**Background**

Pig pens have to be washed between batches. The work is wet, heavy and full of ammonia, and takes a person with a lance many hours. Farms and cleaning contractors need a battery-driven barn washing robot: a wheeled carriage with a jointed arm that works from the aisle. An operator teaches it one pen, and it repeats the wash at the others. A stationary high-pressure washer supplies the water.

**Goals**

- Wash floors, walls and fittings up to 3.6 m from the arm's base.
- Work up to 45 m from the washer's outlet, and travel at 0.25 m/s or more.
- Run for 30 hours on one charge.
- Follow a straight, level concrete aisle along a wall, and recognise each pen.
- Stay on its wheels against the nozzle's recoil wherever the arm can reach.
- Let one person push and turn it by hand between barns.

**Constraints**

- Water: 16 l/min at up to 210 bar, through a 3/8 inch hose of 17 mm outside diameter.
- Width: at most 750 mm over the road wheels. Whatever guides the machine may reach further, to the wall.
- Height: at most 1.8 m with the arm folded and level.
- Mass: at most 300 kg.
- Environment: slurry, ammonia, disinfectant and direct hits from its own jet.
- One emergency stop must cut all powered motion and the water.
- Volume: 100 a year.
- Maker: a small sheet-metal and machining shop. It has no injection moulds, and its deburring machine takes pieces up to 300 mm long.

**Design reasoning**

**What the jet and the arm ask for**

At 210 bar water leaves at √(2 × 21 MPa / 1000 kg/m³) = 205 m/s. With 0.267 kg/s the recoil is 55 N; I design for 60 N. Taken square to the arm at its tip, about 4.0 m from the mast, that makes 240 Nm, sideways or downwards. The arm's own weight adds an estimated 660 Nm when it is level and straight out, so the lift axis needs 900 Nm. These moments, the 300 kg limit and a narrow track govern the machine.

**A short arm that grows**

A fixed boom would be nearly 3 m long and could not turn or park in an aisle. A single telescopic stage would need 1,490 mm of stroke from a 1,295 mm tube. I use two stages of 745 mm, which carry the wrist from 1,328 to 2,818 mm. The lance and nozzle add about 1.2 m, for a reach of 4.0 m. Five arm axes follow: slew, lift, telescope, swing and nozzle roll. Travel along the aisle is the sixth.

The stages are stainless rectangular tubes of 60 × 100, 40 × 60 and 30 × 40 mm, all with 2 mm walls. Fully out, they still overlap by about 540 and 560 mm between the outer faces of their acetal guides. The inner tube carries about 280 Nm where it leaves its guide; over 2,950 mm³ that is 95 MPa.

One gearmotor drives a rack on the middle stage, and two roller chains pull the inner stage out and in at the same rate. A second motor would have to ride on the moving stage with its own leads. The pinion's 17 mm radius turns 20 Nm into about 1,150 N. Lifting the stages at 44° takes roughly 280 N and the jet 120 N; the rest is for guide friction.

**Holding it up**

A rod actuator under the boom gives 10 kN. Its lever about the pivot is 162 mm when level, so it can give 1,600 Nm against 900. At the top, +44°, the lever is 130 mm. At the bottom, −56°, it is only 47 mm, or 470 Nm; there the floor limits the telescope, and I estimate a need of 380 Nm.

The mast is a 76 × 3 mm tube. Across its 18 mm cable hole 900 Nm gives about 100 MPa, before the hole's stress concentration. At the hole's edge I expect three times the plain tube's 75 MPa, about 220, where 304 yields at 205; the hole must move to the mast's side. Two ball bearings 306 mm apart take the moment as a couple of about 3 kN. They sit in housings registered in a welded pedestal, whose two plates are bored in line after welding. A cross brace stiffens the pedestal when the boom stands across.

The slew motor's 66 Nm passes through 17 and 70 teeth to give 272 Nm, or about 260 after losses. The jet asks for 240, so this margin is thin: seal friction and the arm's acceleration have yet to be added, and may call for a stronger motor. Swing has 115 Nm against about 100 from jet and lance. The gearmotors' worms hold slew and swing, and the lift actuator locks itself, so I add no brakes.

**Not tipping over**

The road wheels are 740 mm across their outer faces and the wheelbase is 730 mm. Two lead batteries of 32 kg each lie low in the nose and balance the reel and console behind. Fully out to the side, I estimate that the machine bears 84 N at the nozzle with the reel empty. With each wheel 30 mm further in it would bear only 63 N, hardly more than the jet's 60: 2,600 N × 0.03 m / 3.7 m makes the 21 N between. Straight back it bears only about 20 N.

Ballast could cure that: the missing 40 N at 3.8 m behind the rear axle needs about 19 kg in the nose. That would bring 284 kg to 303, over the mass limit, and make hand moving harder. Instead the controller holds the wrist to 1,900 mm from the mast within 50° of straight back. The joints themselves can still go further, so this is a limit in software only. The rear axle must therefore go 100 mm further back, and its drive and the rear guide's plate must make room. Its gear would meet the foot of the hose bracket there, and the gear's case the guide's plate, so the places of all these have to be worked out together. 2,600 N × 0.1 m adds 260 Nm to today's 76, which makes about 90 N at the nozzle, so the limit can then go.

**Following the aisle**

Steering would need another drive and a sensor that survives slurry. Two 250 mm guide wheels on adjustable arms run along the wall instead, and a magnetic switch finds a marker at each pen. The model still shows the front arm at 11°, with its wheel inside the road wheels; at work both arms need 44° and 435 mm, and the switch must turn to their side.

A 200 W gearmotor drives the rear axle through 20 and 56 teeth, and a chain drives the front one. It gives 72 Nm, or 472 N at the 152.5 mm wheel radius. Rolling resistance at 5% of 300 kg is 147 N. Speed is 0.28 m/s.

For hand moving, a lever slides the pinion 22 mm along its shaft, clear of the 20 mm gear. A small actuator lowers two plain wheels near the centre of mass, so that the operator can tip the nose up and turn the machine.

**Water through turning joints**

A hose dragged 45 m wears and pulls. A driven reel on the carriage lays it down and picks it up instead. Its drum takes ten turns in five layers, 51 m, and it turns at 20 rpm to keep pace with the travel.

From the reel, water passes a strainer and valve, then rises in a 12 × 2 mm pipe on the mast's axis. At 210 bar the pipe's wall sees 55 MPa, and about 90 at its threads. A swivel below the mast and an elbow outside it keep every joint where it can be reached. A loop leads to the boom, and an energy chain with a 55 mm bend radius carries hose and leads to the wrist. Both wrist shafts are hollow. Each of their swivels has a PTFE seal behind a bronze guide, and a drain ahead of the sealed bearing, so that a leak has a way out.

**Power, stop and wiring**

Two 12 V, 115 Ah batteries hold 2,760 Wh. Lead should give up only about 80% of that, which allows a mean of 74 W over 30 hours. A gasketed stainless box holds fuses, contactor, PLC and two boards of four motor bridges. The stop button drops the contactor and the normally closed water valve, and leaves the controller alive. One multicore cable twists beside the water pipe in the mast.

**Making a hundred a year**

Injection moulds are ruled out, so large pieces must come from sheet:

- Frame and brackets are 304 stainless, laser-cut, folded and welded. It needs no paint against slurry.
- Hood sides, skirts and reel flanges are vacuum-formed ABS, with sloping walls that leave the form. The hood's middle is bent hot from flat sheet.
- Wrist housings are milled aluminium, anodised.
- Shafts are turned, the two axles from duplex steel 1.4462. The large gears are hobbed alloy steel, zinc-plated.
- Motor caps and the gear case are printed in nylon.

Motors, bearings, worm sets, chains, road and guide wheels, hose fittings and controls are bought.

**Assembly and service**

The chassis is welded first, then takes the rocker, travel drive and axles. Pedestal and mast are built on the bench, get the guard under their slew gears, and are bolted down. Driver box, batteries, reel and console follow, then hood, skirts and wheels, and last the boom with its wrist, lance and hoses. For service the hood tips forward 65° with the boom turned aside. The telescope's chains are adjusted through the outer tube's roof, once the cover is off.

**Check against the brief**

- Reach 3.6 m: missed within 50° of straight back, where the software limit leaves about 3.1 m until the rear axle is moved; met elsewhere, with 4.0 m.
- 45 m from the outlet: met, with 50 m of hose.
- Travel 0.25 m/s: met by calculation, 50 rpm / 60 × 20/56 × π × 0.305 m = 0.285 m/s.
- 30 hours: to be tested; it rests on a mean draw below 74 W, and the loads have yet to be added up.
- Aisle following and pen recognition: to be tested.
- Recoil wherever the arm can reach: missed. Straight back at full reach it would tip; software keeps it out of there. To the side I expect about 84 N against the jet's 60, and with the rear axle moved about 90 N straight back; a pull at the nozzle must confirm both before the limit goes.
- Moved by one person: to be tested; I estimate 80 N on the handlebar to lift the nose.
- 16 l/min at 210 bar: to be proved by a pressure test.
- Width 750 mm: met, 740 mm.
- Height 1.8 m: met, about 1.6 m.
- Mass 300 kg: to be weighed. The budget is 270 kg; the pieces add up to about 284, without the guards still to come. That leaves 16 kg for them and for stiffer uprights; their weight has to be worked out.
- Washdown and chemicals: to be tested. Ammonia cracks stressed brass, so before that the reel's swivel must change to phosphor bronze and the brass water fittings to stainless.
- Stop: provided in the circuit, to be tested.
- Volume: the processes suit 100 a year without injection moulds.

Other weak spots remain. Fingers could get between the slew pinion and its gear, so a folded sheet under the pedestal's middle plate closes them off from below and behind; it comes off only with a tool. Its 30 mm slot for the riser must still get a cover. Fingers can still reach the travel pinion and parts of the axle and reel chains. These three need closed sheet guards of the same kind, whose shapes have to be worked out. The axle chain's must let both axles and the rocker's tube through, and like the travel pinion's it depends on the rear axle's new place. The reel chain has a guard, but the slot and the open end by which it slides on must be closed too. Long laser-cut pieces, such as the boom's sides, don't fit the deburring machine. Their edges are rounded by hand, which costs labour. The uprights are springy: I estimate 9 mm at the handlebar under a 300 N pull. They need a brace, or thicker sheet than 3 mm. The axles are heavily loaded: with the arm out over one rear wheel I estimate about 200 MPa at that wheel's keyseat. At the bearing, 128 mm inside the tyre's middle, the machine's whole 2,800 N on one wheel would make 360 Nm, or about 235 MPa. Once the rear axle stands further back, the front one carries nearly as much with the arm out over a front wheel. Both are therefore made of duplex steel 1.4462, which yields at 450 MPa where 304 yields at about 205; their fatigue life with this track has to be worked out. The drive boards have yet to run with their motors.

I haven't drawn the rear axle's new place, the three missing guards or the other changes that I call for above into the model that follows. I won't release it until all of them are in.

design.py (build123d, millimetres) builds the pieces and their assembly, and ends with product, the parts list, where each made piece names the folder of its shop programs. Its other words: bodies: what moves as one, the first standing still; joins: how the copies of a body hold; joints: a tree, each at 0 in the pose drawn; stops: copies that meet at the end of a range; loops: pins that close a linkage; couples: gears, screws, belts and cables; rolls: how it runs on the floor; springs: their two ends; cables: drawn only; order: each copy with the way it comes from, and how far; show: about six seconds of the product at work; along: threaded on before the wire is fixed; yearly: how many are made in a year; spec: the ratings, loads, sizes and flows of such a product; drives: what moves each axis; tools: tool points with their payload. Part 1 of 6:

FILE: design.py
"""The mast stands on the origin, the nose points to -x and the left side is -y.
Plates are drawn in the side view of their link, turned pieces along z."""
import math
from collections import defaultdict
from contextlib import contextmanager
from functools import cache

from build123d import *


# ---------------------------------------------------------------- pose
SLEW, LIFT, SWING = -6.5, 8.5, 62

# ---------------------------------------------------------------- fits and threads
SLIP, RUN = 0.03, 0.06                     # clearance, off the shaft
TIGHT, MAST_TIGHT = 0.01, 0.015            # interference of a bearing's ring: M6 in a housing, k5 on the mast
KEY_PLAY = 0.08                            # DIN 6885 free fit, D10, in a pinion that goes onto a gearmotor's own key
CLINCH = {4: 5.4, 5: 6.4, 6: 8.7}          # holes for clinch nuts
CLINCH_BODY, CLINCH_SHANK = {4: (7.9, 2), 5: (8.7, 2), 6: (11, 4)}, 0.9
PITCH = {3: 0.5, 4: 0.7, 5: 0.8, 6: 1, 8: 1.25, 10: 1.5, 12: 1.75, 16: 2}
CLEAR = {3: 3.4, 4: 4.5, 5: 5.5, 6: 6.6, 8: 9, 10: 11, 12: 13.5}
DOWEL_HOLE = 5.9                           # for grooved pins of 6 in acetal
G14, G38, PIPE_PITCH = 13.16, 16.66, 1.337  # ISO 228 pipe threads G1/4 and G3/8
TAIL_L, ELBOW_L = 44, 40                   # hose ends with their swivel nuts: straight, and beyond an elbow
CLIP_GROOVE = {15: 14.3, 20: 19, 55: 52}    # DIN 471
KEY = {4: (4, 2.5), 5: (5, 3), 6: (6, 3.5), 8: (7, 4), 12: (8, 5)}    # DIN 6885: width: height, depth in the shaft

# ---------------------------------------------------------------- covers
SKIN = 3                                   # formed ABS
BODY_Y, BODY_Z = 256, 190                  # half width and lower edge of the skirts
SPINE = [(-726, 199), (-726, 518), (-85, 788), (160, 788), (240, 622)]      # outer line of the hood's middle
SPINE_Y, SPINE_R, MAST_SLOT_X, MAST_SLOT_Y = 120, 42, -68, 86
SHELL_Y, LAP_Y = 103, 122                  # the side shells lap under the spine
SHELL_SLOPES, SHOULDER, SHELL_R = (0.36, 0.33, 0.37, 0.18), (-92, -224, 745), 14
SEAM = [(-780, 297), (-373, 302), (300, 542)]                               # between hood and skirt
BEAD, BEAD_STEP = (14, 26), 6
SKIRT = [(-674, 120), (-674, 715), (170, 715), (322, 462), (560, 598), (592, 590), (398, 352), (412, 280), (412, 120)]
SKIRT_SLOPES = (0.36, 0.1, 0.5, 0.55, 0.4, 0.1, 0.12, 0.12, 0.1)
CREASE, PANEL_STEP, SKIRT_R, EAR_ROOT, EAR = [(-62, BODY_Z), (322, 462)], 8, 7, 55, (590, -218, 600)
SKIRT_RIM = (-722, -LAP_Y), (290, -166.5)  # its open side runs from the spine to the upright
EAR_SEAM, SEAM_GROOVE = [(262, 540), (374, 362)], (2, 1)                    # between skirt and ear, which are formed as one: a groove's width and depth
SKIRT_SCREWS, SKIRT_REAR_SCREW = [(-170, 218), (-61, 388)], (375, 218)
SKIRT_SLEEVE, SKIRT_HOLE = 7, 7.2          # a sleeve in each hole, so that the screw clamps steel and not ABS
EAR_SCREW, TAB_T = (0.75, 192), 5          # how far along the ear's top, and its y
NOSE_SCREWS_Y, NOSE_SCREWS_Z = 134, (215, 262)
HINGE, HOOD_OPEN, HINGE_Y, HINGE_SCREW, HINGE_T = (-704, 222), 65, 97, (75, 212), 6

# ---------------------------------------------------------------- chassis and travel
WHEEL_R, WHEEL_Y, WHEEL_FACES, TREAD_RIBS = 152.5, 313, (-21, 57), 80
TYRE_BEAD = (10, 26)                       # the rim's ridge that the tread is moulded round
FRONT_X, REAR_X, AXLE_D, JOURNAL_D, JOURNAL_Y = -530, 200, 25, 20, 270
HUB_D, HUB_T, HUB_PCD, HUB_SCREWS = 100, 6, 76, 6
PAN_Z, PAN_T, PAN_Y, PAN_REAR, PAN_RIM = 189, 4, 245, 405, 262
DECK = PAN_Z + PAN_T
RIB_X, RIB_T = -98, 8                      # across the pan, where the pedestal's front bears
REAR_RIB, REAR_RIB_T = (14, 30, 190), 5    # under the pan's rear edge: its depth at the ends and in the middle, and half that middle
BLOCK_Y, BLOCK_BOLT = 203, 52.5            # pillow blocks UCP205
CHAIN_Y, AXLE_SPROCKET = -110, (12.7, 13, 7.2, 8.5)       # 08B: pitch, teeth, tooth width, roller
SLIDE_BOLTS, SLIDE_Y, SLIDE_LIFT = [(25, 111), (140, 111)], -160, 30
TRAVEL_M, TRAVEL_TEETH, GEAR_Y, GEAR_W = 2.5, (20, 56), -22, 20
TOOTH_LEAD, CASE_Y, CASE_SCREW = 3.4, (-27, 21), 92                         # the points of the sliding teeth; the case under the gear
PINION_Z = WHEEL_R + TRAVEL_M * sum(TRAVEL_TEETH) / 2
CHEEK_Y, POST_Y, CHEEK_T, MOTOR_BOLT = -30, 62, 5, 30
FORK_ROD, FORK_CABLE, FORK_Y, FORK_T, CLUTCH_TRAVEL = (256, 262), (256, 284), 5.2, 5.6, 22
NIPPLE, NIPPLE_POCKET = (6, 8), (6.5, 10)  # the clutch wire's nipple and its seat in the fork: diameter and length
SHEATH_SEAT, SHEATH_STOP = 3, (14, 12)     # the hollow screw that holds the sheath in the fork post: the floor of its cup; stud and head
BATTERY, BATTERY_X, BATTERY_GAP, BATTERY_RODS = (353, 175, 230), -463, 8, (-560, -366)
ROCKER, ROCKER_Y, ROCKER_TURN, LEVER_H, LEVER_Y = (-261, 155), 222, 30, 100, 196
CASTOR, CASTOR_D, CASTOR_W, CASTOR_Y, JACK_BASE = (-110, 114), 125, 36, 196, (-10, 255)      # lowered, the wheels stand just behind the centre of mass
PIN_D, PIN_GRIP = 12, 30
GUIDE_ARMS = [(-790, 180, 11, 545), (465, 0, -44, 435)]   # pivot, straight ahead, set angle, length
INDEX_T, INDEX_HALF = 6, 112
INDEX_R, INDEX_ANGLES, SOCKET_L, LOCK_AT, ARM_L = 50, (-44, -11, 11, 44), 275, 245, 380
GUIDE_D, GUIDE_W, GUIDE_Z, GUIDE_TOP, ARM_TOP = 250, 80, 273, 378, 216
EYE, EYE_T = (625, 300), 8                 # the supply hose's guide
BRACKET_T, BRACKET_R, BRACKET_RISER = 8, 12, 46            # its bracket: thickness, inside radius, and the straight between the bends
ROLLER_D, ROLLER_L, ROLLER_AT = 20, 26, 25  # they leave 30 each way, which the hose's crimped end passes

# ---------------------------------------------------------------- pedestal and mast
PED_Y, PED_T, PED_X, PED_TOP_X, PED_FLANGE = 116, 4, (-96, 210), 110, 36
PED_BOLTS = [(x, y) for x in (-65, 55, 180) for y in (-142, 142)]
MID_Z, TOP_Z, DECK_T = 438, 745, 8         # upper faces of the two bearing plates
WEB_X, WEB_RIM, WEB_BAR = -90, 22, 26      # the cross brace between them
HOUSING_D, HOUSING_H, HOUSING_PCD, HOUSING_FLOOR = 142, 40, 126, 10
REGISTER_D = 100                           # for the housings' spigots; bored in line through both plates after welding
SLEW_M, SLEW_TEETH, SLEW_Z, SLEW_W = 3, (17, 70), 400, 20
SLEW_X = SLEW_M * sum(SLEW_TEETH) / 2
SLEW_GUARD, SLEW_GUARD_SCREWS = (-92, 176, 110, 382), [(188, y) for y in (-80, 80)]      # under both gears: its floor from and to, half its width, its underside
MAST_D, MAST_WALL, MAST_Z, SPINDLE_BORE = 76, 3, (826, 1281), 38
PIVOT_Z, PIVOT_D, MAST_LUG_Y, MAST_LUG_T, LUG_T = 1340, 20, 38, 8, 6
LIFT_BASE, LIFT_EYE = (-56, 1188), (-500, -20)            # on the mast, and on the boom from its pivot
LIFT_TUBE, LIFT_ROOT = 315, 35             # length of the actuator's tube and of its rod; half the foot of its lugs on the mast
SPLASH, SPLASH_SCREWS = (-150, 12, 1088, 1284), (1103, 1269)
ELBOW, ELBOW_ANGLE, GROMMET_Z, COLLAR_Z = (66, 914), -70, 1175, 789
COLLAR_SCREW_Z, COLLAR_INSERT = 18, (6, 8)  # its set screw runs in a brass insert
RISER_D, RISER_WALL, RISER_R, RISER_THREAD = 12, 2, 24, 11                 # pressure pipe up the mast's axis, M12 x 1.5 at both ends
RISER_SOCKET = RISER_THREAD - 1            # depth of the seat that each end of the pipe is drawn onto
RISER = [(0, 0, 346), (0, 0, ELBOW[1]), (ELBOW[0] - 10, 0, ELBOW[1])]
SWIVEL_Z, SWIVEL_W, SWIVEL_SCREWS = (304, 320, 340), 34, (-9, 9)           # the swivel under it: foot, port and top
BUFFER, HOME_R, SENSOR = (40, 107), 88, (218, 741)
SENSOR_L, SENSOR_HOLES = 320, (0, -75)     # a hole for each length of the guide arms: the switch's tip stays 40 off the wall
BOX_X, BOX_Y, BOX_Z, BOX_T = (-222, -104), 160, (430, 700), 1.5
BOX_BOLTS = [(y, z) for y in (-142, 142) for z in (470, 675)]
GLANDS = [(x, y) for x in (-178, -142) for y in range(-120, 121, 40)][:13]
LID_SCREWS = [(BOX_X[0] + 9, z) for z in (470, 660)]
BOARD, BOARD_T, BOARD_Z, BOARD_HOLES = (200, 80), 1.6, (486, 572), [(x, y) for x in (-95, 0, 95) for y in (-35, 35)]
CHANNELS, CHANNEL_Y, SUPPLY_AT, SIGNAL_AT = (-66, -22, 22, 66), 32, (-93, -12), (94, -16)
SUPPLY_PITCH = 18                          # between a board's two supply studs
UNITS, UNIT_Z, UNIT_SCREW = {"PLC": 0, "Contactor": 85, "Main fuse": -85}, 657, 18

# ---------------------------------------------------------------- reel and console
UPRIGHT_Y, UPRIGHT_T, UPRIGHT_FLANGE, LEAN = 165, 3, 27, 21
UPRIGHT_X, UPRIGHT_KNEE, UPRIGHT_REAR = 292, [(292, 525), (498, 637)], (584, 620)
TIE_Y, FRONT_TIES, KNEE_TIE, REAR_TIES = 144, (25, 155, 285), 45, range(165, 766, 200)      # screws in the flanges: up and down from the knee, and down from the console
UPRIGHT_BOLTS = [(x, y) for x in (315, 385) for y in (-143, 143)]
REEL, REEL_D, REEL_Y, REEL_RIM, REEL_T, REEL_RIBS = (526, 588), 540, 85, 15, 4, 6
DRUM_D, TIE_R, REEL_HUB, REEL_PCD = 250, 116, (100, 28), 78
REEL_MOTOR, REEL_CHAIN, REEL_TEETH = (331, 328.5), (9.525, 5, 6.35), (17, 38) # 06B, 96 links: pitch, tooth width, roller
REEL_TAKE_UP = (-8, 2)                     # the motor slides in slots, away from the reel and towards it, to tension the chain
GUARD_Y, GUARD_R, GUARD_SCREWS = 128.5, 70, [(150, 26), (205, -27)]       # the chain's guard
BANJO_Y, RING_AT, OUTLET_Y, VALVE = -60, 16, -133, (385, 330)
RING_ROOT, BACKING_T, ELBOW_RISE = 26.5, 1.3, 36                           # the swivel's O-rings are squeezed an eighth
DRUM_NOTCH = (-122, -66, 40)               # from and to what angle, and how deep: the hose leaves the drum on R88
CONSOLE, CONSOLE_TILT, CONSOLE_FRONT, CONSOLE_SIDE = (509, 1093), 29, 92, 126
CONSOLE_BOLTS, WALL_BOLTS, WALL_BOLT_Y = [(172, -22), (200, -22)], (25, 90), 146
TUB, TUB_SCREWS = (62, 232, 120, 90), [(x, y) for x in (74, 220) for y in (-109, 109)]
GASKET = (8, 3, 2)                         # foam: width, thickness, and as squeezed
PANEL_X, PANEL, STOP_X, MAIN_SWITCH, ANTENNA = 150, (146, 200), 32, (190, 141), (185, -70)
PANEL_STUDS = [(x, y) for x in (-67, 67) for y in (-80, 80)]
BAR_D, BAR_Y, BAR_R, BAR_KNEE, BAR_LEG, BAR_TOP = 25, 195, 60, (722, 1050), 440, 254
BAR_CLIP, BAR_BOLT = 155, 405              # down the leg from its knee
RAIL_Z, RAIL_Y, RAIL_L = 944, 146, 215
CRANK, CRANK_TURN, CRANK_STOP = (622, 815), 90, 28
CRANK_PIN, CABLE_STOP, CABLE_Y = (30, 145), (110, 243), 179               # radius and angle: the pin ends 8 degrees past centre
LEVER_ROOT, LEVER_D, LEVER_OUT, LEVER_L = (72, 10), 12, 232, 200
SOCKETS = (578, 760), (168, 482)           # charger in the right upright, joystick in the pedestal

# ---------------------------------------------------------------- boom, from its pivot
OUTER, MIDDLE, INNER, WALL = (60, 100), (40, 60), (30, 40), 2
OUTER_X, MIDDLE_X, INNER_X = (-1155, 140), (-1195, 100), (-1270, 35)
OUTER_Z, MIDDLE_Z, INNER_Z, STROKE = 84, 72, 67, 745     # middles of the tubes; stroke of each stage
COVER_X, COVER_Y, COVER_Z, COVER_BEVEL = -1178, 85, (34, 196), 19
COVER_TAIL, COVER_SCREWS = [(108, 196), (204, 70), (194, 34)], (-1086, -510, 55)
COVER_BAY, COVER_NOTCHES, NOTCH = (10, 62, 120), (-1022, -70), (40, 6)     # in a side's front edge: depth, from and to; in its lower edge: places, radius and depth
TRAY_T, TRAY_X, TRAY_DRAINS = 1.5, (-1178, 186), [(x, -42) for x in (-1010, -670, -330)]
RACK_M, RACK_TEETH, RACK_X, RACK_Y, RACK = 2, 17, -1000, -11, (10, 11.5)
RACK_ROOM = 0.5                            # out of tight mesh: the extended stage tips and bows towards the pinion
RACK_PITCH_Z = MIDDLE_Z + MIDDLE[1] / 2 + RACK[1] - RACK_M
RACK_PINION_Z, RACK_GAPS = RACK_PITCH_Z + RACK_M * RACK_TEETH / 2 + RACK_ROOM, range(-4, 123)
SHEAVE_PIN = 50                            # it ends inside the middle slider's sliding faces
PLATE_T = 6                                # under the telescope's gearmotor
SADDLE, SADDLE_T, LUG_FOOT = (-110, 90), 8, (-70, 50)                      # along the boom from the actuator's eye
STAGE_CHAIN = (6.35, 11, 2.8, 3.3)         # roller chain 25H: pitch, teeth, tooth width, roller
SHEAVE_X, SHEAVE_Y, SHEAVE_Z, CHAIN_WAY = (-1211, 113), 4, 105.5, 10.5
ANCHOR_X, ANCHOR_HALF, ANCHOR_EAR, ANCHOR_T, ANCHOR_SCREW = -914, 31, 8, 10, 20      # the chains' adjusters in the outer tube
ANCHOR_WINDOW, CHAIN_EYES = (ANCHOR_X - 47, ANCHOR_X + 47, -7, 26), (5, 29)          # and their ends on the inner tube
SLIDER_L, STOP_Z, COLLAR_Y = 26, 126, 28
PLAY, SLIDER_PLAY, FLOOR_PLAY, PAD_PLAY = 0.5, 0.7, 0.1, 0.15              # a side, for the tubes' tolerance and wet acetal; at a guide's floor; at a wear screw
PLUG_PLAY = 0.2                            # a side, where a guide or slider is fixed in the end of a stock tube
GUIDE_SCREWS = (-1135, STOP_Z), (-1180, 94)   # in the outer tube and in the middle one
WEAR_SCREWS, WEAR_L = ((-1141, MIDDLE_Z), (-1215, INNER_Z)), 20            # they take up each guide's side play
DOWELS, INNER_STOP_Y, HOME_AT = ((85, 66), (20, 67)), 12.5, (-12, 55)
MAGNET_L, MAGNET_HEAD = 12, 4              # the bolt that carries the telescope's home magnet in its head
DRAG_Y, DRAG_Z, DRAG_X, DRAG = 60, (60, 170), (-700, 70), (30, 25)         # energy chain, R55: runs, fixed end and bend
SHELF_Z, SHELF_T = DRAG_Z[0] - DRAG[1] / 2, 2                              # its lower run lies here
JUNCTION, JUNCTION_SCREW, TRAY_HOLES = (-160, -48), 38, [(62, -47), (163, 10), (-62, 40)]      # hose, multicore, lift motor's lead

# ---------------------------------------------------------------- wrist and lance
WRIST_X, LANCE_Y, ROLL_AT = -1328, -110, 88
MOTOR_HEAD, MOTOR_CAN, MOTOR_SCREW, SPACER_H = (80, 35), (60, 45, 150, -31, 17), 19, 16     # can: d, from, to, y, z
MOTOR_SHAFT, MOTOR_KEY = (12, 30), 4
BLOCK, BLOCK_SCREW, STUB_D, STUB_L, STUB_BORE, WATER_D, PORT_AT = 40, 15, 10, 16, 5, 6, 24
GLAND, ROTARY_SEAL, DRAIN_D = (32, 2, 7), (16, 5), 4.5     # in each swivel: the gland's flange, its thickness and its neck; the seal's outside and length
GLAND_PILOT, GLAND_ROOM = (29, 1.5), (GLAND[0] + 1, GLAND[1])              # its pilot sits in the bore that is cut with the bearing's seat
INLET_L, LANCE_BLOCK_L, SHAFT_SOCKET = 40, 80, 15
SWING_STEP = 1                             # along the swing shaft, where its two bores meet
WRIST_RISE = DRAG_Z[1] - INNER_Z - BLOCK / 2                               # of the hose's elbow, from the inlet block to the energy chain
PLUGS = [((-1239, -110, 143), (-1370, -120, 211)), ((-1203, 0, 207), (-1166, 0, 244))]      # in the leads of the roll and the swing motor
# worm boxes: the worm's place, module and pitch diameter, the wheel's room, the box, half the hub, its bore and its two bosses, keys, cover screws, bearings and seal
SWING_BOX = dict(a=-50, module=2.5, worm=25, room=85, x=(-76, 52), y=(-32, 42), z=(-52, 60), hub=16, seat=25, bosses=(27.4, 30), key=(8, 28), keys=(0, 180), screw=(5, 95),
                 left=(25, 47, 12), right=(20, 42, 12), foot=(15, 32, 9), seal=(30, 40, 7), seal_at=1, cover="Swing cover", drain=(0, 0, -1))
ROLL_BOX = dict(a=25, module=2.1, worm=16, room=43, x=(-30, 50), y=(-26, 32), z=(-35, 38), hub=9, seat=15, bosses=(18.8, 20), key=(5, 14), keys=(0,), screw=(4, 52),
                left=(15, 32, 9), right=(15, 32, 9), foot=(10, 26, 8), seal=(18, 28, 7), seal_at=-5, cover="Lance socket", drain=(-1, 0, 0))
WORM_RELIEF = 2.5                          # a chamfer on the lance socket's spigot clears the tips of the worm's thread
WORM_TOP, WORM_PILOT = (20, 42, 12), 3     # each worm stands between two angular bearings
SWING_HOME, ROLL_HOME, PARKED = 29, 23.5, 180      # home magnets: a radius on the swing wheel, a place along the roll spindle; the folded lance is home
GREASE_PLUG = (-54, 36)                    # in the swing housing's left face, over the worm
WRIST_SCREWS = [(y, z) for y in (-22, 22) for z in (-39, 39)]
LANCE_D, LANCE_FROM, LANCE_TO, PIPE_D, PIPE_TO = 30, ROLL_AT + 28, 995, 14, 1052
Y_AT, NOZZLE_ANGLES, PIPE_THREAD, SOCKET_SCREW = 1100, (46, -42), 24, 28


# ================================================================ ways of drawing
X, Y, Z = Vector(1, 0, 0), Vector(0, 1, 0), Vector(0, 0, 1)
CUT = Mode.SUBTRACT


def polar(length, angle, start=(0, 0)):
    return start[0] + length * math.cos(math.radians(angle)), start[1] + length * math.sin(math.radians(angle))


def circle_of(pcd, count, first=45):
    return [polar(pcd / 2, first + 360 * k / count) for k in range(count)]


def square_of(half):
    return [(x, y) for x in (-half, half) for y in (-half, half)]


def xz(point, y=0):
    return Vector(point[0], y, point[1])


def level(points, z):
    return [Vector(x, y, z) for x, y in points]


def side(y):
    """The plane at y for a side view; it looks to -y."""
    return Plane.XZ.offset(-y)


def at(point, z=Z, x=None):
    """The place whose z axis stands on point along z."""
    z = Vector(z)
    return Plane(Vector(point), x_dir=x or (Y if abs(z.normalized().X) > 0.999 else X - z * (X.dot(z) / z.dot(z))), z_dir=z).location


def shifted(line, by, closed=False):
    """A polyline with each of its sides moved to the left."""
    points = [Vector(*p) for p in line]
    ways = [(b - a).normalized() for a, b in zip(points, points[1:] + points[:closed])]
    sides = list(zip(ways, by if isinstance(by, list) else [by] * len(ways)))
    out = []
    for p, (u, du), (v, dv) in zip(points, [sides[-1 if closed else 0], *sides], [*sides, sides[-1]]):
        turn = u.cross(v).Z
        q = p + Z.cross(u) * du + (u * ((du * u.dot(v) - dv) / turn) if abs(turn) > 1e-9 else u * 0)
        out.append((q.X, q.Y))
    return out


def outline(points, radius=0):
    """A closed sketch with round corners; a third number at a corner is its own radius."""
    with BuildSketch() as sketch:
        Polygon(*[tuple(p[:2]) for p in points], align=None)
        for p in points:
            if r := (p[2] if len(p) > 2 else radius):
                fillet(sketch.vertices().sort_by_distance(tuple(p[:2]))[0], r)
    return sketch.face() if sketch.face().normal_at().Z > 0 else -sketch.face()


def oblong(x0, x1, y0, y1, radius=0):
    return outline([(x0, y0), (x1, y0), (x1, y1), (x0, y1)], radius)


def hull(*circles):
    """The sketch that a band round circles (x, y, r), given anticlockwise, encloses."""
    touch = []
    for a, b in zip(circles, circles[1:] + circles[:1]):
        way = math.degrees(math.atan2(b[1] - a[1], b[0] - a[0]) - math.acos((a[2] - b[2]) / math.dist(a[:2], b[:2])))
        touch.append((way, polar(a[2], way, a), polar(b[2], way, b)))
    with BuildSketch() as sketch:
        with BuildLine():
            for c, (before, _, arrive), (after, leave, reach) in zip(circles, touch[-1:] + touch, touch):
                ThreePointArc(arrive, polar(c[2], before + (after - before) % 360 / 2, c), leave)
                Line(leave, reach)
        make_face()
    return sketch.face()


def profile(points):
    """Half a section (radius, z) to revolve about z."""
    return Plane.XZ * outline(points)


def shaft(*steps, inside=0, edge=0.5):
    """Half a section from diameters and the heights between them: z0, d, z1, d, z2 ...; inside is a bore, or a row like it."""
    def corners(row, way):
        points = [(row[k] / 2, row[k + j]) for k in range(1, len(row), 2) for j in (-1, 1)]
        (r0, z0), (r1, z1) = points[0], points[-1]
        head = [(r0 - way * edge, z0), (r0, z0 + edge)] if r0 and edge else points[:1]
        tail = [(r1, z1 - edge), (r1 - way * edge, z1)] if r1 and edge else points[-1:]
        return head + points[1:-1] + tail
    return profile(corners(steps, 1) + corners(inside if isinstance(inside, tuple) else (steps[0], inside, steps[-1]), -1)[::-1])


def gear_outline(module, teeth, backlash):
    """Involute teeth of 20 degrees, with a tooth on +x."""
    pitch, pressure = module * teeth / 2, math.radians(20)
    base, tip, root = pitch * math.cos(pressure), pitch + module, pitch - 1.25 * module
    involute = lambda a: math.tan(a) - a
    half = lambda r: math.degrees((math.pi * module / 2 - backlash) / (2 * pitch) + involute(pressure) - involute(math.acos(min(base / r, 1))))
    low, step = max(base, root + 0.35 * module), 360 / teeth
    foot = min(half(low) + math.degrees(0.12 * module / root), step / 2 - 0.2)
    with BuildSketch() as sketch:
        with BuildLine():
            for a in (k * step for k in range(teeth)):
                for s in (-1, 1):
                    ThreePointArc(*(polar(r, a + s * half(r)) for r in (low, (low + tip) / 2, tip)))
                    Line(polar(low, a + s * half(low)), polar(root, a + s * foot))
                Line(polar(tip, a - half(tip)), polar(tip, a + half(tip)))
                Line(polar(root, a + foot), polar(root, a + step - foot))
        make_face()
    return sketch.face()


def lead_radii(teeth):
    return TRAVEL_M * (teeth / 2 - 0.8), TRAVEL_M * (teeth / 2 + 2.5)


def point_teeth(teeth, z, way):
    """A groove of 90 degrees along each gap points the teeth at the face z, which looks along way."""
    (r0, r1), half = lead_radii(teeth), TOOTH_LEAD + 0.1
    tip, rim = z - way * TOOTH_LEAD, z + way * 0.1
    vee = Solid.extrude(Face(Wire.make_polygon([(r0, 0, tip), (r0, -half, rim), (r0, half, rim)])), (r1 - r0, 0, 0))
    end = Solid.revolve(Face(Wire.make_polygon([(r0, 0, tip), (r0, 0, rim), (r0, half, rim)])), 180, Axis((r0, 0, 0), Z))
    groove = vee + end
    add([groove.rotate(Axis.Z, 360 * (k + 0.5) / teeth) for k in range(teeth)], mode=CUT)


def pitch_radius(pitch, teeth):
    return pitch / 2 / math.sin(math.pi / teeth)


def sprocket_outline(pitch, teeth, roller):
    """Seats for the rollers, with straight flanks to the tips."""
    r, step, seat = pitch_radius(pitch, teeth), 360 / teeth, roller / 2 + 0.1
    with BuildSketch() as sketch:
        with BuildLine():
            for a in (k * step for k in range(teeth)):
                lips = [polar(seat, a + 180 + s * 72, polar(r, a)) for s in (1, -1)]
                tips = [polar(r + 0.3 * roller, a + s * step * 0.43) for s in (-1, 1)]
                ThreePointArc(lips[0], polar(r - seat, a), lips[1])
                Line(tips[0], lips[0])
                Polyline(lips[1], tips[1], polar(r + 0.3 * roller, a + step * 0.57))
        make_face()
    return sketch.face()


def rod(point, way, d, length, mode=Mode.ADD):
    add(Solid.make_cylinder(d / 2, length, Plane(at(point, way))), mode=mode)


def bore(point, way, d, depth):
    rod(point, way, d, depth, CUT)


def drilled(point, way, d, depth):
    """A blind hole with the drill's point."""
    revolve(at(point, way) * profile([(0, 0), (d / 2, 0), (d / 2, depth), (0, depth + 0.3 * d)]), Axis(point, way), mode=CUT)


def tapped(point, way, d, depth, pitch=None):
    """A blind thread with its deeper core hole."""
    pitch = pitch or PITCH[d]
    bore(point, way, d, depth)
    bore(point, way, round((d - pitch) * 10 + 0.01) / 10, depth + 2 * pitch)


def block(x0, x1, y0, y1, z0, z1, radius=0, mode=Mode.ADD):
    extrude(Plane.XY.offset(z0) * oblong(x0, x1, y0, y1, radius), z1 - z0, mode=mode)


def holes(points, d, plane=Plane.XY, depth=10):
    """Holes through a plate that lies on plane."""
    add([Solid.make_cylinder(d / 2, depth + 1, Plane(plane.from_local_coords((*p, -1)), z_dir=plane.z_dir)) for p in points], mode=CUT)


def hexagon(point, way, flats, length, mode=Mode.ADD):
    extrude(at(point, way) * outline(circle_of(flats / math.cos(math.pi / 6), 6, 0)), length, mode=mode)


def keyseat(d, width, length, z, turn=0):
    """A shaft's seat for a parallel key, facing +x."""
    extrude(Rot(0, 0, turn) * at((d / 2 - KEY[width][1], 0, z), X, Z) * key_outline(width, length), d, mode=CUT)


def key_outline(width, length):
    return hull(((width - length) / 2, 0, width / 2), ((length - width) / 2, 0, width / 2))


def keyway_top(d, width):
    return d / 2 + KEY[width][0] - KEY[width][1] + 0.3


def keyway(d, width, z0, z1, both=False, play=0):
    """A hub's keyway, toward +x or both ways."""
    block(-keyway_top(d, width) * both, keyway_top(d, width), -(width + play) / 2, (width + play) / 2, z0, z1, mode=CUT)


def flange(plane, a, b, t, angle, leg, radius=None):
    """Folds a flange onto the sheet that lies on plane, left of its edge a-b. leg: its flat length, or its corners (outward, along the edge).
    Gives the flange's own plane."""
    a, b, r = plane.from_local_coords(tuple(a)), plane.from_local_coords(tuple(b)), radius or t
    up, along, width = plane.z_dir, (b - a).normalized(), (b - a).length
    hinge = Axis(a + up * (t + r), -along) if angle > 0 else Axis(a - up * r, along)
    revolve(Face(Wire.make_polygon([a, b, b + up * t, a + up * t])), hinge, abs(angle))
    swing = lambda v: v.rotate(Axis((0, 0, 0), hinge.direction), abs(angle))
    flat = Plane(hinge.position + swing(a - hinge.position), x_dir=swing(along.cross(up)), z_dir=swing(up))
    corners = leg if isinstance(leg, list) else [(leg, 0), (leg, width)]
    extrude(flat * outline([(0, 0), *corners, (0, width)]), t, dir=flat.z_dir)
    return flat


def open_box(plane, x0, x1, y0, y1, t, height):
    """A folded tray with four walls, by its outer sizes; gives the walls' planes."""
    corners = [(x0 + 2 * t, y0 + 2 * t), (x1 - 2 * t, y0 + 2 * t), (x1 - 2 * t, y1 - 2 * t), (x0 + 2 * t, y1 - 2 * t)]
    extrude(plane * outline(corners), t, dir=plane.z_dir)
    walls = []
    for a, b in zip(corners, corners[1:] + corners[:1]):
        relief = (Vector(*b) - Vector(*a)).normalized() * 0.5
        walls.append(flange(plane, Vector(*a) + relief, Vector(*b) - relief, t, 90, height - 2 * t))
    return walls


def trough(plane, x0, x1, y0, y1, t, height):
    """A sheet with two walls folded up along x, by its outer sizes."""
    corners = [(x0, y0 + 2 * t), (x1, y0 + 2 * t), (x1, y1 - 2 * t), (x0, y1 - 2 * t)]
    extrude(plane * outline(corners), t, dir=plane.z_dir)
    for a, b in (corners[:2], corners[2:]):
        flange(plane, a, b, t, 90, height - 2 * t)


def bent_rod(points, radius, d, wall=0):
    with BuildLine(mode=Mode.PRIVATE) as path:
        FilletPolyline(*points, radius=radius)
    with BuildSketch(Plane(points[0], z_dir=Vector(points[1]) - Vector(points[0]))) as section:
        Circle(d / 2)
        if wall:
            Circle(d / 2 - wall, mode=CUT)
    sweep(section.sketch, path.wire())


def box_tube(size, x0, x1, z, wall=WALL):
    """A rectangular tube along x, with its middle at the height z."""
    for inset, mode in ((0, Mode.ADD), (wall, CUT)):
        extrude(section_at(x0, size[0] - 2 * inset, size[1] - 2 * inset, z, 2 * wall - inset), x1 - x0, mode=mode)


def section_at(x, width, height, z, radius):
    return Plane.YZ.offset(x) * oblong(-width / 2, width / 2, z - height / 2, z + height / 2, radius)


def mirrored(part, plane=Plane.XZ):
    with BuildPart() as twin:
        add(part)
        mirror(about=plane, mode=Mode.REPLACE)
    return twin.part


# ================================================================ covers
def facet(a, b, c):
    """The plane through three points that looks to the left side."""
    normal = (Vector(b) - Vector(a)).cross(Vector(c) - Vector(a)).normalized()
    return Plane(a, z_dir=normal if normal.Y < 0 else -normal)


def ruled(*sections):
    return Solid.make_loft([s.outer_wire() for s in sections], ruled=True)


def recess(plane, top, bottom, depth):
    """A step into a flank: corners (x, z) where it starts on the plane and where it lies depth under it."""
    onto = lambda p, by: xz(p, plane.origin.Y - (plane.z_dir.X * (p[0] - plane.origin.X) + plane.z_dir.Z * (p[1] - plane.origin.Z) - by) / plane.z_dir.Y)
    wide = [(2 * a[0] - b[0], 2 * a[1] - b[1]) for a, b in zip(top, bottom)]
    return ruled(*(Face(Wire.make_polygon([onto(p, by) for p in line])) for line, by in ((wide, depth), (bottom, -depth))))


def tapering(line, slopes, y0, y1, inset):
    """Facets that stand on line at y0 and lean in by their slopes toward y1, with round edges between them."""
    with BuildPart(mode=Mode.PRIVATE) as body:
        block(-900, 600, -y1, 0, 100, 900)
        for a, b, slope in zip(line, line[1:], slopes):
            outward = (xz(b) - xz(a)).normalized().cross(Y)
            split(bisect_by=Plane(xz(a, -y0), z_dir=outward - Y * slope).offset(-inset), keep=Keep.BOTTOM)
        fillet([e for e in body.edges() if e.bounding_box().size.Y > y1 - 1 and e.center().Z > 200], SPINE_R - SKIN - inset)
    return body.part


@cache
def shell_form(inset=0, rim=SHELL_Y):
    """The left hood shell before it is trimmed: nose, slope, top and rear facets round a leaning flank, with a bead along the seam."""
    line, draft = shifted(SPINE, -SKIN), 0.035
    flank = facet(xz(SEAM[1], -BODY_Y - 6), xz(SEAM[2], -BODY_Y - 4), SHOULDER).offset(-inset)
    with BuildPart() as form:
        add(tapering(shifted(line, -draft * (LAP_Y - SHELL_Y)), SHELL_SLOPES, LAP_Y, 340, inset))
        split(bisect_by=flank, keep=Keep.BOTTOM)
        fillet([e for e in form.faces().sort_by(Axis.Y)[0].edges() if e.center().Z > 101], SHELL_R - inset)
        add(tapering(line, [draft] * 4, SHELL_Y, 340, inset), mode=Mode.INTERSECT)      # the lap under the spine
        split(bisect_by=side(-rim))
        bands = [[*shifted(SEAM[:2] + [(520, 620)], h + inset / 4), (520, 90), (SEAM[0][0], 90)] for h in BEAD]
        add(recess(flank, bands[1], bands[0], BEAD_STEP), mode=CUT)
    return form.part


@cache
def make_hood_shell_left():
    with BuildPart() as shell:
        add(shell_form())
        add(shell_form(SKIN, SHELL_Y - 5), mode=CUT)
        extrude(side(0) * outline([*shifted(SEAM, 1), (600, 542), (600, 0), (SEAM[0][0], 0)]), 340, mode=CUT)
    return shell.part


@cache
def make_hood_shell_right():
    return mirrored(make_hood_shell_left())


def hot_bent(line, y):
    """A strip of the hood's middle: ABS sheet bent hot along line."""
    under = shifted(line, -SKIN)
    round_at = lambda points, r: [points[0], *((*p, r) for p in points[1:-1]), points[-1]]
    extrude(side(y) * outline(round_at(line, SPINE_R) + round_at(under, SPINE_R - SKIN)[::-1]), 2 * y)


@cache
def make_hood_spine():
    with BuildPart() as spine:
        hot_bent(SPINE, SPINE_Y)
        block(MAST_SLOT_X - 6, 400, -MAST_SLOT_Y, MAST_SLOT_Y, 500, 900, mode=CUT)
        for y in (-HINGE_SCREW[0], HINGE_SCREW[0]):
            bore((SPINE[0][0], y, HINGE_SCREW[1]), X, CLEAR[5], SKIN)
    return spine.part


@cache
def make_mast_cover():
    with BuildPart() as cover:
        hot_bent([(MAST_SLOT_X - 4, SPINE[2][1]), *SPINE[3:]], MAST_SLOT_Y - 1.5)
        top = Plane.XY.offset(SPINE[2][1] - SKIN)
        holes([(0, 0)], MAST_D + 6, top)
        holes(circle_of(HOUSING_PCD, 4), CLEAR[6], top)
        slope = (Vector(*SPINE[4]) - Vector(*SPINE[3])).normalized()
        middle = Vector(*SPINE[3]) + slope * ((SENSOR[1] - SPINE[3][1]) / slope.Y + 0.7)
        bore(xz(tuple(middle)), (slope.Y, 0, -slope.X), 24, SKIN + 1)       # for the sensor's stub
    return cover.part


SKIRT_YAW = math.degrees(math.atan2(SKIRT_RIM[1][1] - SKIRT_RIM[0][1], SKIRT_RIM[1][0] - SKIRT_RIM[0][0]))
SKIRT_AT = Location((*SKIRT_RIM[0], 0), (0, 0, SKIRT_YAW))                  # the left skirt's rim lies on its own xz plane
NOSE_WAY = Vector(-1, -SKIRT_SLOPES[0], 0).normalized()
EAR_RUN = xz(SKIRT[4]) - xz(SKIRT[3])
EAR_UP = EAR_RUN.normalized().cross(Y)
EAR_WAY, EAR_IN = (EAR_UP - Y * SKIRT_SLOPES[3]).normalized(), (Y + EAR_UP * SKIRT_SLOPES[3]).normalized()      # out of the ear's top, and along it to the upright
EAR_POINT = xz(SKIRT[3], -EAR_SCREW[1]) + EAR_RUN * EAR_SCREW[0] + EAR_UP * SKIRT_SLOPES[3] * (BODY_Y - EAR_SCREW[1])


def nose_point(y, z):
    """On the outside of the left skirt's nose."""
    return Vector(SKIRT[0][0] - SKIRT_SLOPES[0] * (BODY_Y - y), -y, z)


def skirt_screws():
    """Place and outward way of each screw in the left skirt."""
    return [*((xz(p, PANEL_STEP - BODY_Y), -Y) for p in SKIRT_SCREWS), (xz(SKIRT_REAR_SCREW, -BODY_Y), -Y), (EAR_POINT, EAR_WAY),
            *((nose_point(NOSE_SCREWS_Y, z), NOSE_WAY) for z in NOSE_SCREWS_Z)]


@cache
def skirt_form(inset=0, rim=100):
    """The left skirt before it is trimmed: a sunk front panel, a crease, and an ear that tapers over the reel's shaft."""
    near, far = ([xz(p, -y) for p in shifted(SKIRT, [s * (BODY_Y - y) - inset * math.hypot(1, s) for s in SKIRT_SLOPES], True)] for y in (rim, BODY_Y - inset))
    walls = [[near[k - 1], near[k], far[k], far[k - 1]] for k in range(len(SKIRT))]
    with BuildPart() as form:
        add(Solid(Shell([Face(Wire.make_polygon(corners)) for corners in (near, far, *walls)])))
        for k, (a, b) in enumerate(zip(near, far)):
            fillet(form.edges().sort_by_distance((a + b) / 2)[0], SKIRT_R + 1 + (inset if k in (3, 6) else -inset))
        split(bisect_by=facet(*(xz(SKIRT[k], -BODY_Y) + X * EAR_ROOT for k in (3, 6)), EAR).offset(-inset), keep=Keep.BOTTOM)
        way = Vector(*CREASE[1]) - Vector(*CREASE[0])
        line = [tuple(Vector(*CREASE[0]) - way * 0.4)[:2], tuple(Vector(*CREASE[1]) + way * 0.15)[:2]]
        top, bottom = ([*shifted(line, by - inset * 0.35), (300, 800), (-800, 800), (-800, 60)] for by in (0, 20))
        add(recess(side(inset - BODY_Y), top, bottom, PANEL_STEP), mode=CUT)
        flank = [e for f in form.faces() if f.normal_at().Y < -0.7 for e in f.edges()]
        fillet([e for e in flank if flank.count(e) == 1], SKIRT_R - inset)
    return SKIRT_AT.inverse() * form.part


def on_skirt(point):
    """A point of the side view, in the skirt's own one."""
    return (point[0] - SKIRT_RIM[0][0] + 6) / math.cos(math.radians(SKIRT_YAW)), point[1]


def skirt_trim():
    """The line along which the router trims the skirt's top."""
    return [on_skirt(p) for p in shifted([*SEAM[:2], (283, 536), (283, 720)], -1)]


@cache
def make_skirt_left():
    *seam, corner, end = skirt_trim()
    with BuildPart() as skirt:
        add(skirt_form())
        add(skirt_form(SKIN, 95), mode=CUT)
        extrude(side(0) * outline([*seam, (*corner, 10), end, (1400, 720), (1400, BODY_Z), (seam[0][0], BODY_Z)]), 200, mode=Mode.INTERSECT)
        with BuildPart(mode=CUT):
            extrude(side(0) * hull(*((*on_skirt(p), SEAM_GROOVE[0] / 2) for p in EAR_SEAM)), 200)
            add(Pos(0, SEAM_GROOVE[1], 0) * skirt_form(), mode=CUT)
            split(bisect_by=side(-60), keep=Keep.TOP)
        for point, way in skirt_screws():
            spot = Plane(SKIRT_AT.inverse() * at(point, way))
            bore(spot.origin + spot.z_dir, -spot.z_dir, SKIRT_HOLE, SKIN + 2)
    return skirt.part


@cache
def make_skirt_right():
    return mirrored(make_skirt_left())


@cache
def make_hood_bracket():
    """Glued and screwed into the spine's foot; its ears are the hood's hinge."""
    web = Plane((SPINE[0][0] + SKIN, 0, 0), x_dir=Y, z_dir=X)
    half, low = HINGE_Y - 3, HINGE[1] - 10
    with BuildPart() as bracket:
        extrude(web * outline([(-half, 201), (half, 201), (half, low + 30), (40, 380, 10), (-40, 380, 10), (-half, low + 30)]), 3)
        for a, b in (((half, low), (half, low + 30)), ((-half, low + 30), (-half, low))):
            flange(web, a, b, 3, 90, [(23, 0, 6), (23, 30, 6)])
        bore(xz(HINGE, -110), Y, 8.3, 220)
        holes([(y, HINGE_SCREW[1]) for y in (-HINGE_SCREW[0], HINGE_SCREW[0])], CLEAR[5], web, 3)
    return bracket.part


@cache
def make_hinge_lug():
    """Its lower edge is the open hood's stop."""
    x, z = HINGE
    stop = lambda s: polar(s, HOOD_OPEN - 90, polar(x - SPINE[0][0] - SKIN - 3, 180 + HOOD_OPEN, HINGE))
    to_deck = (stop(0)[1] - DECK) / math.cos(math.radians(HOOD_OPEN))
    with BuildPart() as lug:
        extrude(outline([stop(14), stop(to_deck), (x + 56, DECK), (x + 14, z + 10, 9), (x - 10, z + 10, 9), (x - 10, z - 8, 6)]), HINGE_T)
        holes([HINGE], 6)
    return lug.part


@cache
def make_nose_post():
    with BuildPart() as post:
        extrude(outline([(-9, DECK), (30, DECK), (30, DECK + 8), (9, DECK + 36, 20), (9, 280, 4), (-9, 280, 4)]), TAB_T)
        holes([(0, z) for z in NOSE_SCREWS_Z], 5)
    return post.part


@cache
def make_ear_tab():
    """Welded to the upright, under the screw in the skirt's ear."""
    with BuildPart() as tab:
        root = (-UPRIGHT_Y - 2 * TAB_T - (EAR_POINT + EAR_WAY * (TAB_T - SKIN)).Y) / EAR_IN.Y
        extrude(outline([(-9, -10, 4), (root, -10), (root, 10), (-9, 10, 4)]), TAB_T)
        flange(Plane.XY, (root, -10), (root, 10), TAB_T, -EAR_IN.get_angle(EAR_UP), 18)
        holes([(0, 0)], 5)
    return tab.part


# ================================================================ chassis and travel, under the covers
BLOCK_BOLTS = [(x + d, y) for x in (FRONT_X, REAR_X) for y in (-BLOCK_Y, BLOCK_Y) for d in (-BLOCK_BOLT, BLOCK_BOLT)]
AXLE_END, PINION = WHEEL_Y + HUB_T - 0.5, (REAR_X, PINION_Z)
WHEEL_KEY, SPROCKET_KEY, GEAR_KEY = (6, 36, 294), (8, 25, CHAIN_Y + 9), (8, 32, GEAR_Y + 19)      # width, length, y
LEVER_PIN = (ROCKER[0], ROCKER[1] + LEVER_H)
CASE_SCREWS = [(REAR_X + x, sum(CASE_Y) / 2) for x in (-CASE_SCREW, CASE_SCREW)]


@cache
def make_chassis_pan():
    floor, half, front, rim = Plane.XY.offset(PAN_Z), PAN_Y - 2 * PAN_T, -668, PAN_RIM - PAN_Z - 2 * PAN_T
    nose = [(front, half), (-702, 166), (-716.5, 126), (-716.5, 122), (-678, 122)]
    tongue, high = SKIRT_SCREWS[1][0] - front, SKIRT_SCREWS[1][1] + 15 - PAN_Z - 2 * PAN_T
    wall = [(rim, 0, 8), (rim, tongue - 45, 8), (high, tongue - 16, 8), (high, tongue + 16, 8), (rim, tongue + 45, 8), (rim, PAN_REAR - front, 8)]
    with BuildPart() as pan:
        extrude(floor * outline([(PAN_REAR, -half), (PAN_REAR, half), *nose, *((x, -y) for x, y in nose[::-1])]), PAN_T)
        flange(floor, (front, -half), (PAN_REAR, -half), PAN_T, 90, wall)
        flange(floor, (PAN_REAR, half), (front, half), PAN_T, 90, [(h, PAN_REAR - front - s, r) for h, s, r in wall[::-1]])
        holes(BLOCK_BOLTS, CLEAR[10], floor)
        holes(CASE_SCREWS, CLEAR[5], floor)
        holes(PED_BOLTS + UPRIGHT_BOLTS + [(x, 0) for x in BATTERY_RODS], CLEAR[8], floor)
        holes([(x, y) for x in (-262, 120) for y in (-60, 100)], 20, floor)                                      # drains
        block(REAR_X - 68, REAR_X + 68, GEAR_Y - 3, GEAR_Y + GEAR_W + 3, PAN_Z, DECK, 3, CUT)
        block(ROCKER[0] - 26, ROCKER[0] + 52, LEVER_Y - 7, LEVER_Y + 7, PAN_Z, DECK, 3, CUT)
        for point in [*SKIRT_SCREWS, SKIRT_REAR_SCREW]:
            for s in (-1, 1):
                bore(xz(point, s * PAN_Y), -s * Y, 5, PAN_T)
    return pan.part


@cache
def make_cross_rib():
    """Seen from the rear; it leads the pedestal's load to the pan's walls."""
    wall = PAN_Y - PAN_T
    half = [(wall - 5, DECK), (wall, DECK + 5), (wall, DECK + 20), (190, DECK + 20), (100, DECK + 34)]
    with BuildPart() as rib:
        extrude(outline([*half, *((-y, z) for y, z in half[::-1])]), RIB_T)
    return rib.part


@cache
def make_rear_rib():
    """Seen from the rear; it leads the uprights' load to the pan's walls, and is notched for the index plate."""
    (end, deep, middle), notch = REAR_RIB, INDEX_HALF + 3
    half = [(middle, PAN_Z - deep, 20), (PAN_Y, PAN_Z - end, 4), (PAN_Y, PAN_Z, 0), (notch, PAN_Z, 0), (notch, PAN_Z - INDEX_T, 3)]
    with BuildPart() as rib:
        extrude(outline([*half, *((-y, z, r) for y, z, r in half[::-1])]), REAR_RIB_T)
    return rib.part


@cache
def make_index_plate():
    """The guide arm turns on it, and is bolted to one of its index holes."""
    half = [(66, 20, 15), (38, 55, 15), (-15, 55, 15), (-56, INDEX_HALF, 8), (-150, INDEX_HALF, 8)]
    with BuildPart() as plate:
        extrude(outline([*half, *((x, -y, r) for x, y, r in half[::-1])]), INDEX_T)
        holes([(0, 0)], CLEAR[10])
        holes([polar(INDEX_R, a) for a in INDEX_ANGLES], CLEAR[8])
    return plate.part


@cache
def make_guide_socket():
    with BuildPart() as socket:
        box_tube((30, 30), -18, SOCKET_L, 15)
        holes([(0, 0)], CLEAR[10], depth=30)
        holes([(INDEX_R, 0), (LOCK_AT, 0)], CLEAR[8], depth=30)
    return socket.part

@cache
def make_guide_arm():
    """From its spindle inward; it has a lock hole for each length."""
    with BuildPart() as arm:
        box_tube((25, 25), 20 - ARM_L, 20, -12.5)
        holes([(0, 0)], CLEAR[10], Plane.XY.offset(-25), 25)
        holes([(LOCK_AT - length, 0) for *_, length in GUIDE_ARMS], CLEAR[8], Plane.XY.offset(-25), 25)
    return arm.part


@cache
def make_guide_spindle():
    top = GUIDE_TOP - ARM_TOP
    with BuildPart() as spindle:
        revolve(shaft(0, 30, GUIDE_Z - GUIDE_W / 2 - ARM_TOP, 19.9, top), Axis.Z)
        tapped((0, 0, 0), Z, 10, 17)
        tapped((0, 0, top), -Z, 8, 16)
    return spindle.part


@cache
def make_hose_bracket():
    foot, t, r, rise = Plane.XY.offset(DECK), BRACKET_T, BRACKET_R, BRACKET_RISER
    with BuildPart() as bracket:
        block(355, 395, -28, 28, DECK, DECK + t)
        riser = flange(foot, (395, -28), (395, 28), t, 60, rise, r)
        flange(riser, (rise, 0), (rise, 56), t, -60, EYE[0] - EYE_T / 2 - riser.from_local_coords((rise, 0)).X - r * math.sin(math.radians(60)), r)
    return bracket.part


ROLLERS = [*(at((s * ROLLER_AT, 0, EYE_T / 2), Y) for s in (-1, 1)), *(at((0, s * ROLLER_AT, EYE_T / 2), X) for s in (-1, 1))]


@cache
def make_roller_frame():
    """Seen from the rear; the supply hose runs between its four rollers."""
    half, over = ROLLER_L / 2 + 0.4, ROLLER_D / 2 + 1
    with BuildPart() as frame:
        block(-48, 48, -54, 46, 0, EYE_T, 8)
        block(-ROLLER_AT - over, ROLLER_AT + over, -half, half, 0, EYE_T, mode=CUT)
        block(-half, half, -ROLLER_AT - over, ROLLER_AT + over, 0, EYE_T, mode=CUT)
        for axis in map(Plane, ROLLERS):
            bore(axis.origin - axis.z_dir * 60, axis.z_dir, 5, 120)
    return frame.part


@cache
def make_hose_roller():
    with BuildPart() as roller:
        revolve(shaft(-ROLLER_L / 2, ROLLER_D, ROLLER_L / 2, inside=5.2, edge=1), Axis.Z)
    return roller.part


def axle(*keys):
    with BuildPart() as bar:
        revolve(shaft(-AXLE_END, JOURNAL_D - SLIP, -JOURNAL_Y, AXLE_D, JOURNAL_Y, JOURNAL_D - SLIP, AXLE_END, edge=1), Axis.Z)
        for s in (-1, 1):
            tapped((0, 0, s * AXLE_END), -s * Z, 8, 15)
            keyseat(JOURNAL_D, *WHEEL_KEY[:2], s * WHEEL_KEY[2])
        for key in keys:
            keyseat(AXLE_D, *key)
    return bar.part


@cache
def make_front_axle():
    return axle(SPROCKET_KEY)


@cache
def make_rear_axle():
    return axle(SPROCKET_KEY, GEAR_KEY)


@cache
def make_wheel_hub():
    with BuildPart() as hub:
        revolve(shaft(JOURNAL_Y - WHEEL_Y, 40, 0, HUB_D, HUB_T, inside=JOURNAL_D, edge=1), Axis.Z)
        keyway(JOURNAL_D, WHEEL_KEY[0], JOURNAL_Y - WHEEL_Y, HUB_T)
        holes(circle_of(HUB_PCD, HUB_SCREWS, 30), CLEAR[6])
    return hub.part


@cache
def make_axle_gear():
    with BuildPart() as gear:
        extrude(gear_outline(TRAVEL_M, TRAVEL_TEETH[1], 0.15), GEAR_W)
        point_teeth(TRAVEL_TEETH[1], GEAR_W, 1)
        rod((0, 0, GEAR_W), Z, 48, 18)
        revolve(shaft(0, AXLE_D + SLIP, GEAR_W + 18, edge=-0.5), Axis.Z, mode=CUT)
        keyway(AXLE_D, GEAR_KEY[0], 0, GEAR_W + 18)
        bore((0, 0, GEAR_W + 9), Y, 6, 24)
        holes(circle_of(88, 6, 0), 24, depth=GEAR_W)
    return gear.part


@cache
def make_gear_case():
    """Under the pan; it keeps slurry off the axle gear."""
    r, (y0, y1) = TRAVEL_M * (TRAVEL_TEETH[1] / 2 + 1) + 4, CASE_Y
    with BuildPart() as case:
        block(REAR_X - CASE_SCREW - 10, REAR_X + CASE_SCREW + 10, y0 - 3, y1 + 3, PAN_Z - 4, PAN_Z, 6)
        for wall, mode in ((3, Mode.ADD), (0, CUT)):
            x0, x1, low = REAR_X - r - wall, REAR_X + r + wall, WHEEL_R - r - wall
            extrude(side(y1 + wall) * outline([(x0, PAN_Z), (x0, low, r - 1), (x1, low, r - 1), (x1, PAN_Z)]), y1 - y0 + 2 * wall, mode=mode)
        extrude(side(y1 + 3) * hull((REAR_X, WHEEL_R, AXLE_D / 2 + 1), (REAR_X, PAN_Z, AXLE_D / 2 + 1)), y1 - y0 + 6, mode=CUT)
        bore((REAR_X, y1 - 8, WHEEL_R), -Z, 5, 2 * r)                            # drain
        holes(CASE_SCREWS, CLEAR[5], Plane.XY.offset(PAN_Z - 4))
    return case.part


@cache
def make_clutch_pinion():
    """It slides on the gearmotor's keyed shaft; the fork runs in its groove."""
    groove = FORK_Y - 0.2 - GEAR_Y
    with BuildPart() as pinion:
        extrude(gear_outline(TRAVEL_M, TRAVEL_TEETH[0], 0.15), GEAR_W)
        point_teeth(TRAVEL_TEETH[0], 0, -1)
        revolve(shaft(GEAR_W, 42, groove, 32, groove + 6, 42, groove + 10, edge=0), Axis.Z)
        revolve(shaft(0, 20, groove + 10, edge=-0.5), Axis.Z, mode=CUT)
        keyway(20, 6, 0, groove + 10, play=KEY_PLAY)
    return pinion.part


@cache
def make_clutch_fork():
    x, z = PINION
    with BuildPart() as fork:
        right, top = FORK_ROD[0] + 13, FORK_CABLE[1] + 8
        extrude(outline([(x - 6, z - 26, 4), (x + 25, z - 26, 15), (right, z, 12), (right, top, 8), (right - 24, top, 8), (x + 25, z + 26, 12), (x - 6, z + 26, 4)]), FORK_T)
        extrude(hull((x - 30, z, 16.3), (x, z, 16.3)), FORK_T, mode=CUT)
        extrude(hull((*FORK_ROD, 11), (*FORK_CABLE, 6)), FORK_Y + FORK_T - CHEEK_Y)
        holes([FORK_ROD], 10, depth=50)
        holes([FORK_CABLE], 4, depth=50)
        drilled((*FORK_CABLE, FORK_Y + FORK_T - CHEEK_Y), -Z, *NIPPLE_POCKET)
    return fork.part


@cache
def make_fork_rod():
    length = POST_Y - CHEEK_Y
    with BuildPart() as bar:
        revolve(shaft(0, 9.9, FORK_Y + FORK_T - CHEEK_Y + CLUTCH_TRAVEL, 14, length), Axis.Z)
        tapped((0, 0, 0), Z, 6, 13)
        tapped((0, 0, length), -Z, 6, 13)
    return bar.part


SPRING_D, SPRING_WIRE, SPRING_L, SPRING_FREE = 24, 2.2, POST_Y - FORK_Y - FORK_T, 68


@cache
def make_clutch_spring():
    with BuildPart() as spring:
        revolve(shaft(0, SPRING_D, SPRING_L, inside=SPRING_D - 2 * SPRING_WIRE, edge=0), Axis.Z)
    return spring.part


@cache
def make_drive_cheek():
    with BuildPart() as cheek:
        extrude(outline([(REAR_X - 44, DECK), (FORK_ROD[0] + 18, DECK), (FORK_ROD[0] + 18, 296, 8), (REAR_X - 44, 296, 8)]), CHEEK_T)
        holes([PINION], 28)
        holes([FORK_ROD, *((PINION[0] + x, PINION[1] + z) for x, z in square_of(MOTOR_BOLT))], CLEAR[6])
    return cheek.part


@cache
def make_fork_post():
    x = FORK_ROD[0]
    with BuildPart() as post:
        extrude(outline([(x - 24, DECK), (x + 24, DECK), (x + 14, 298, 8), (x - 14, 298, 8)]), CHEEK_T)
        holes([FORK_ROD, FORK_CABLE], CLEAR[6])
    return post.part


@cache
def make_slide_plate():
    """The slide is raised in its slots to tension the axle chain."""
    (x0, z), (x1, _) = SLIDE_BOLTS
    with BuildPart() as plate:
        extrude(outline([(x0 - 16, PAN_Z), (x0 - 16, z - 13, 12), (x1 + 16, z - 13, 12), (x1 + 16, PAN_Z)]), 5)
        for x, _ in SLIDE_BOLTS:
            extrude(hull((x, z, CLEAR[8] / 2), (x, z + SLIDE_LIFT, CLEAR[8] / 2)), 5, mode=CUT)
    return plate.part


@cache
def make_chain_slide():
    """Holds up the slack run of the axle chain."""
    (x0, z), (x1, _) = SLIDE_BOLTS
    with BuildPart() as slide:
        block(x0 - 15, x1 + 15, SLIDE_Y, SLIDE_Y + 60, z - 11, z + 9)
        holes(SLIDE_BOLTS, CLEAR[8], side(SLIDE_Y + 60), 60)
    return slide.part


@cache
def make_battery_frame():
    """The batteries stand in its two windows."""
    x, y0, y1 = BATTERY[0] / 2 - 2.7, BATTERY_GAP + 2.7, BATTERY_GAP + BATTERY[1] - 2.7
    with BuildPart() as frame:
        block(BATTERY_X - x - 10, BATTERY_X + x + 10, -y1 - 10, y1 + 10, 0, 4, 10)
        for s in (-1, 1):
            block(BATTERY_X - x, BATTERY_X + x, *sorted((s * y0, s * y1)), 0, 4, 5, CUT)
        holes([(x, 0) for x in BATTERY_RODS], CLEAR[8])
    return frame.part
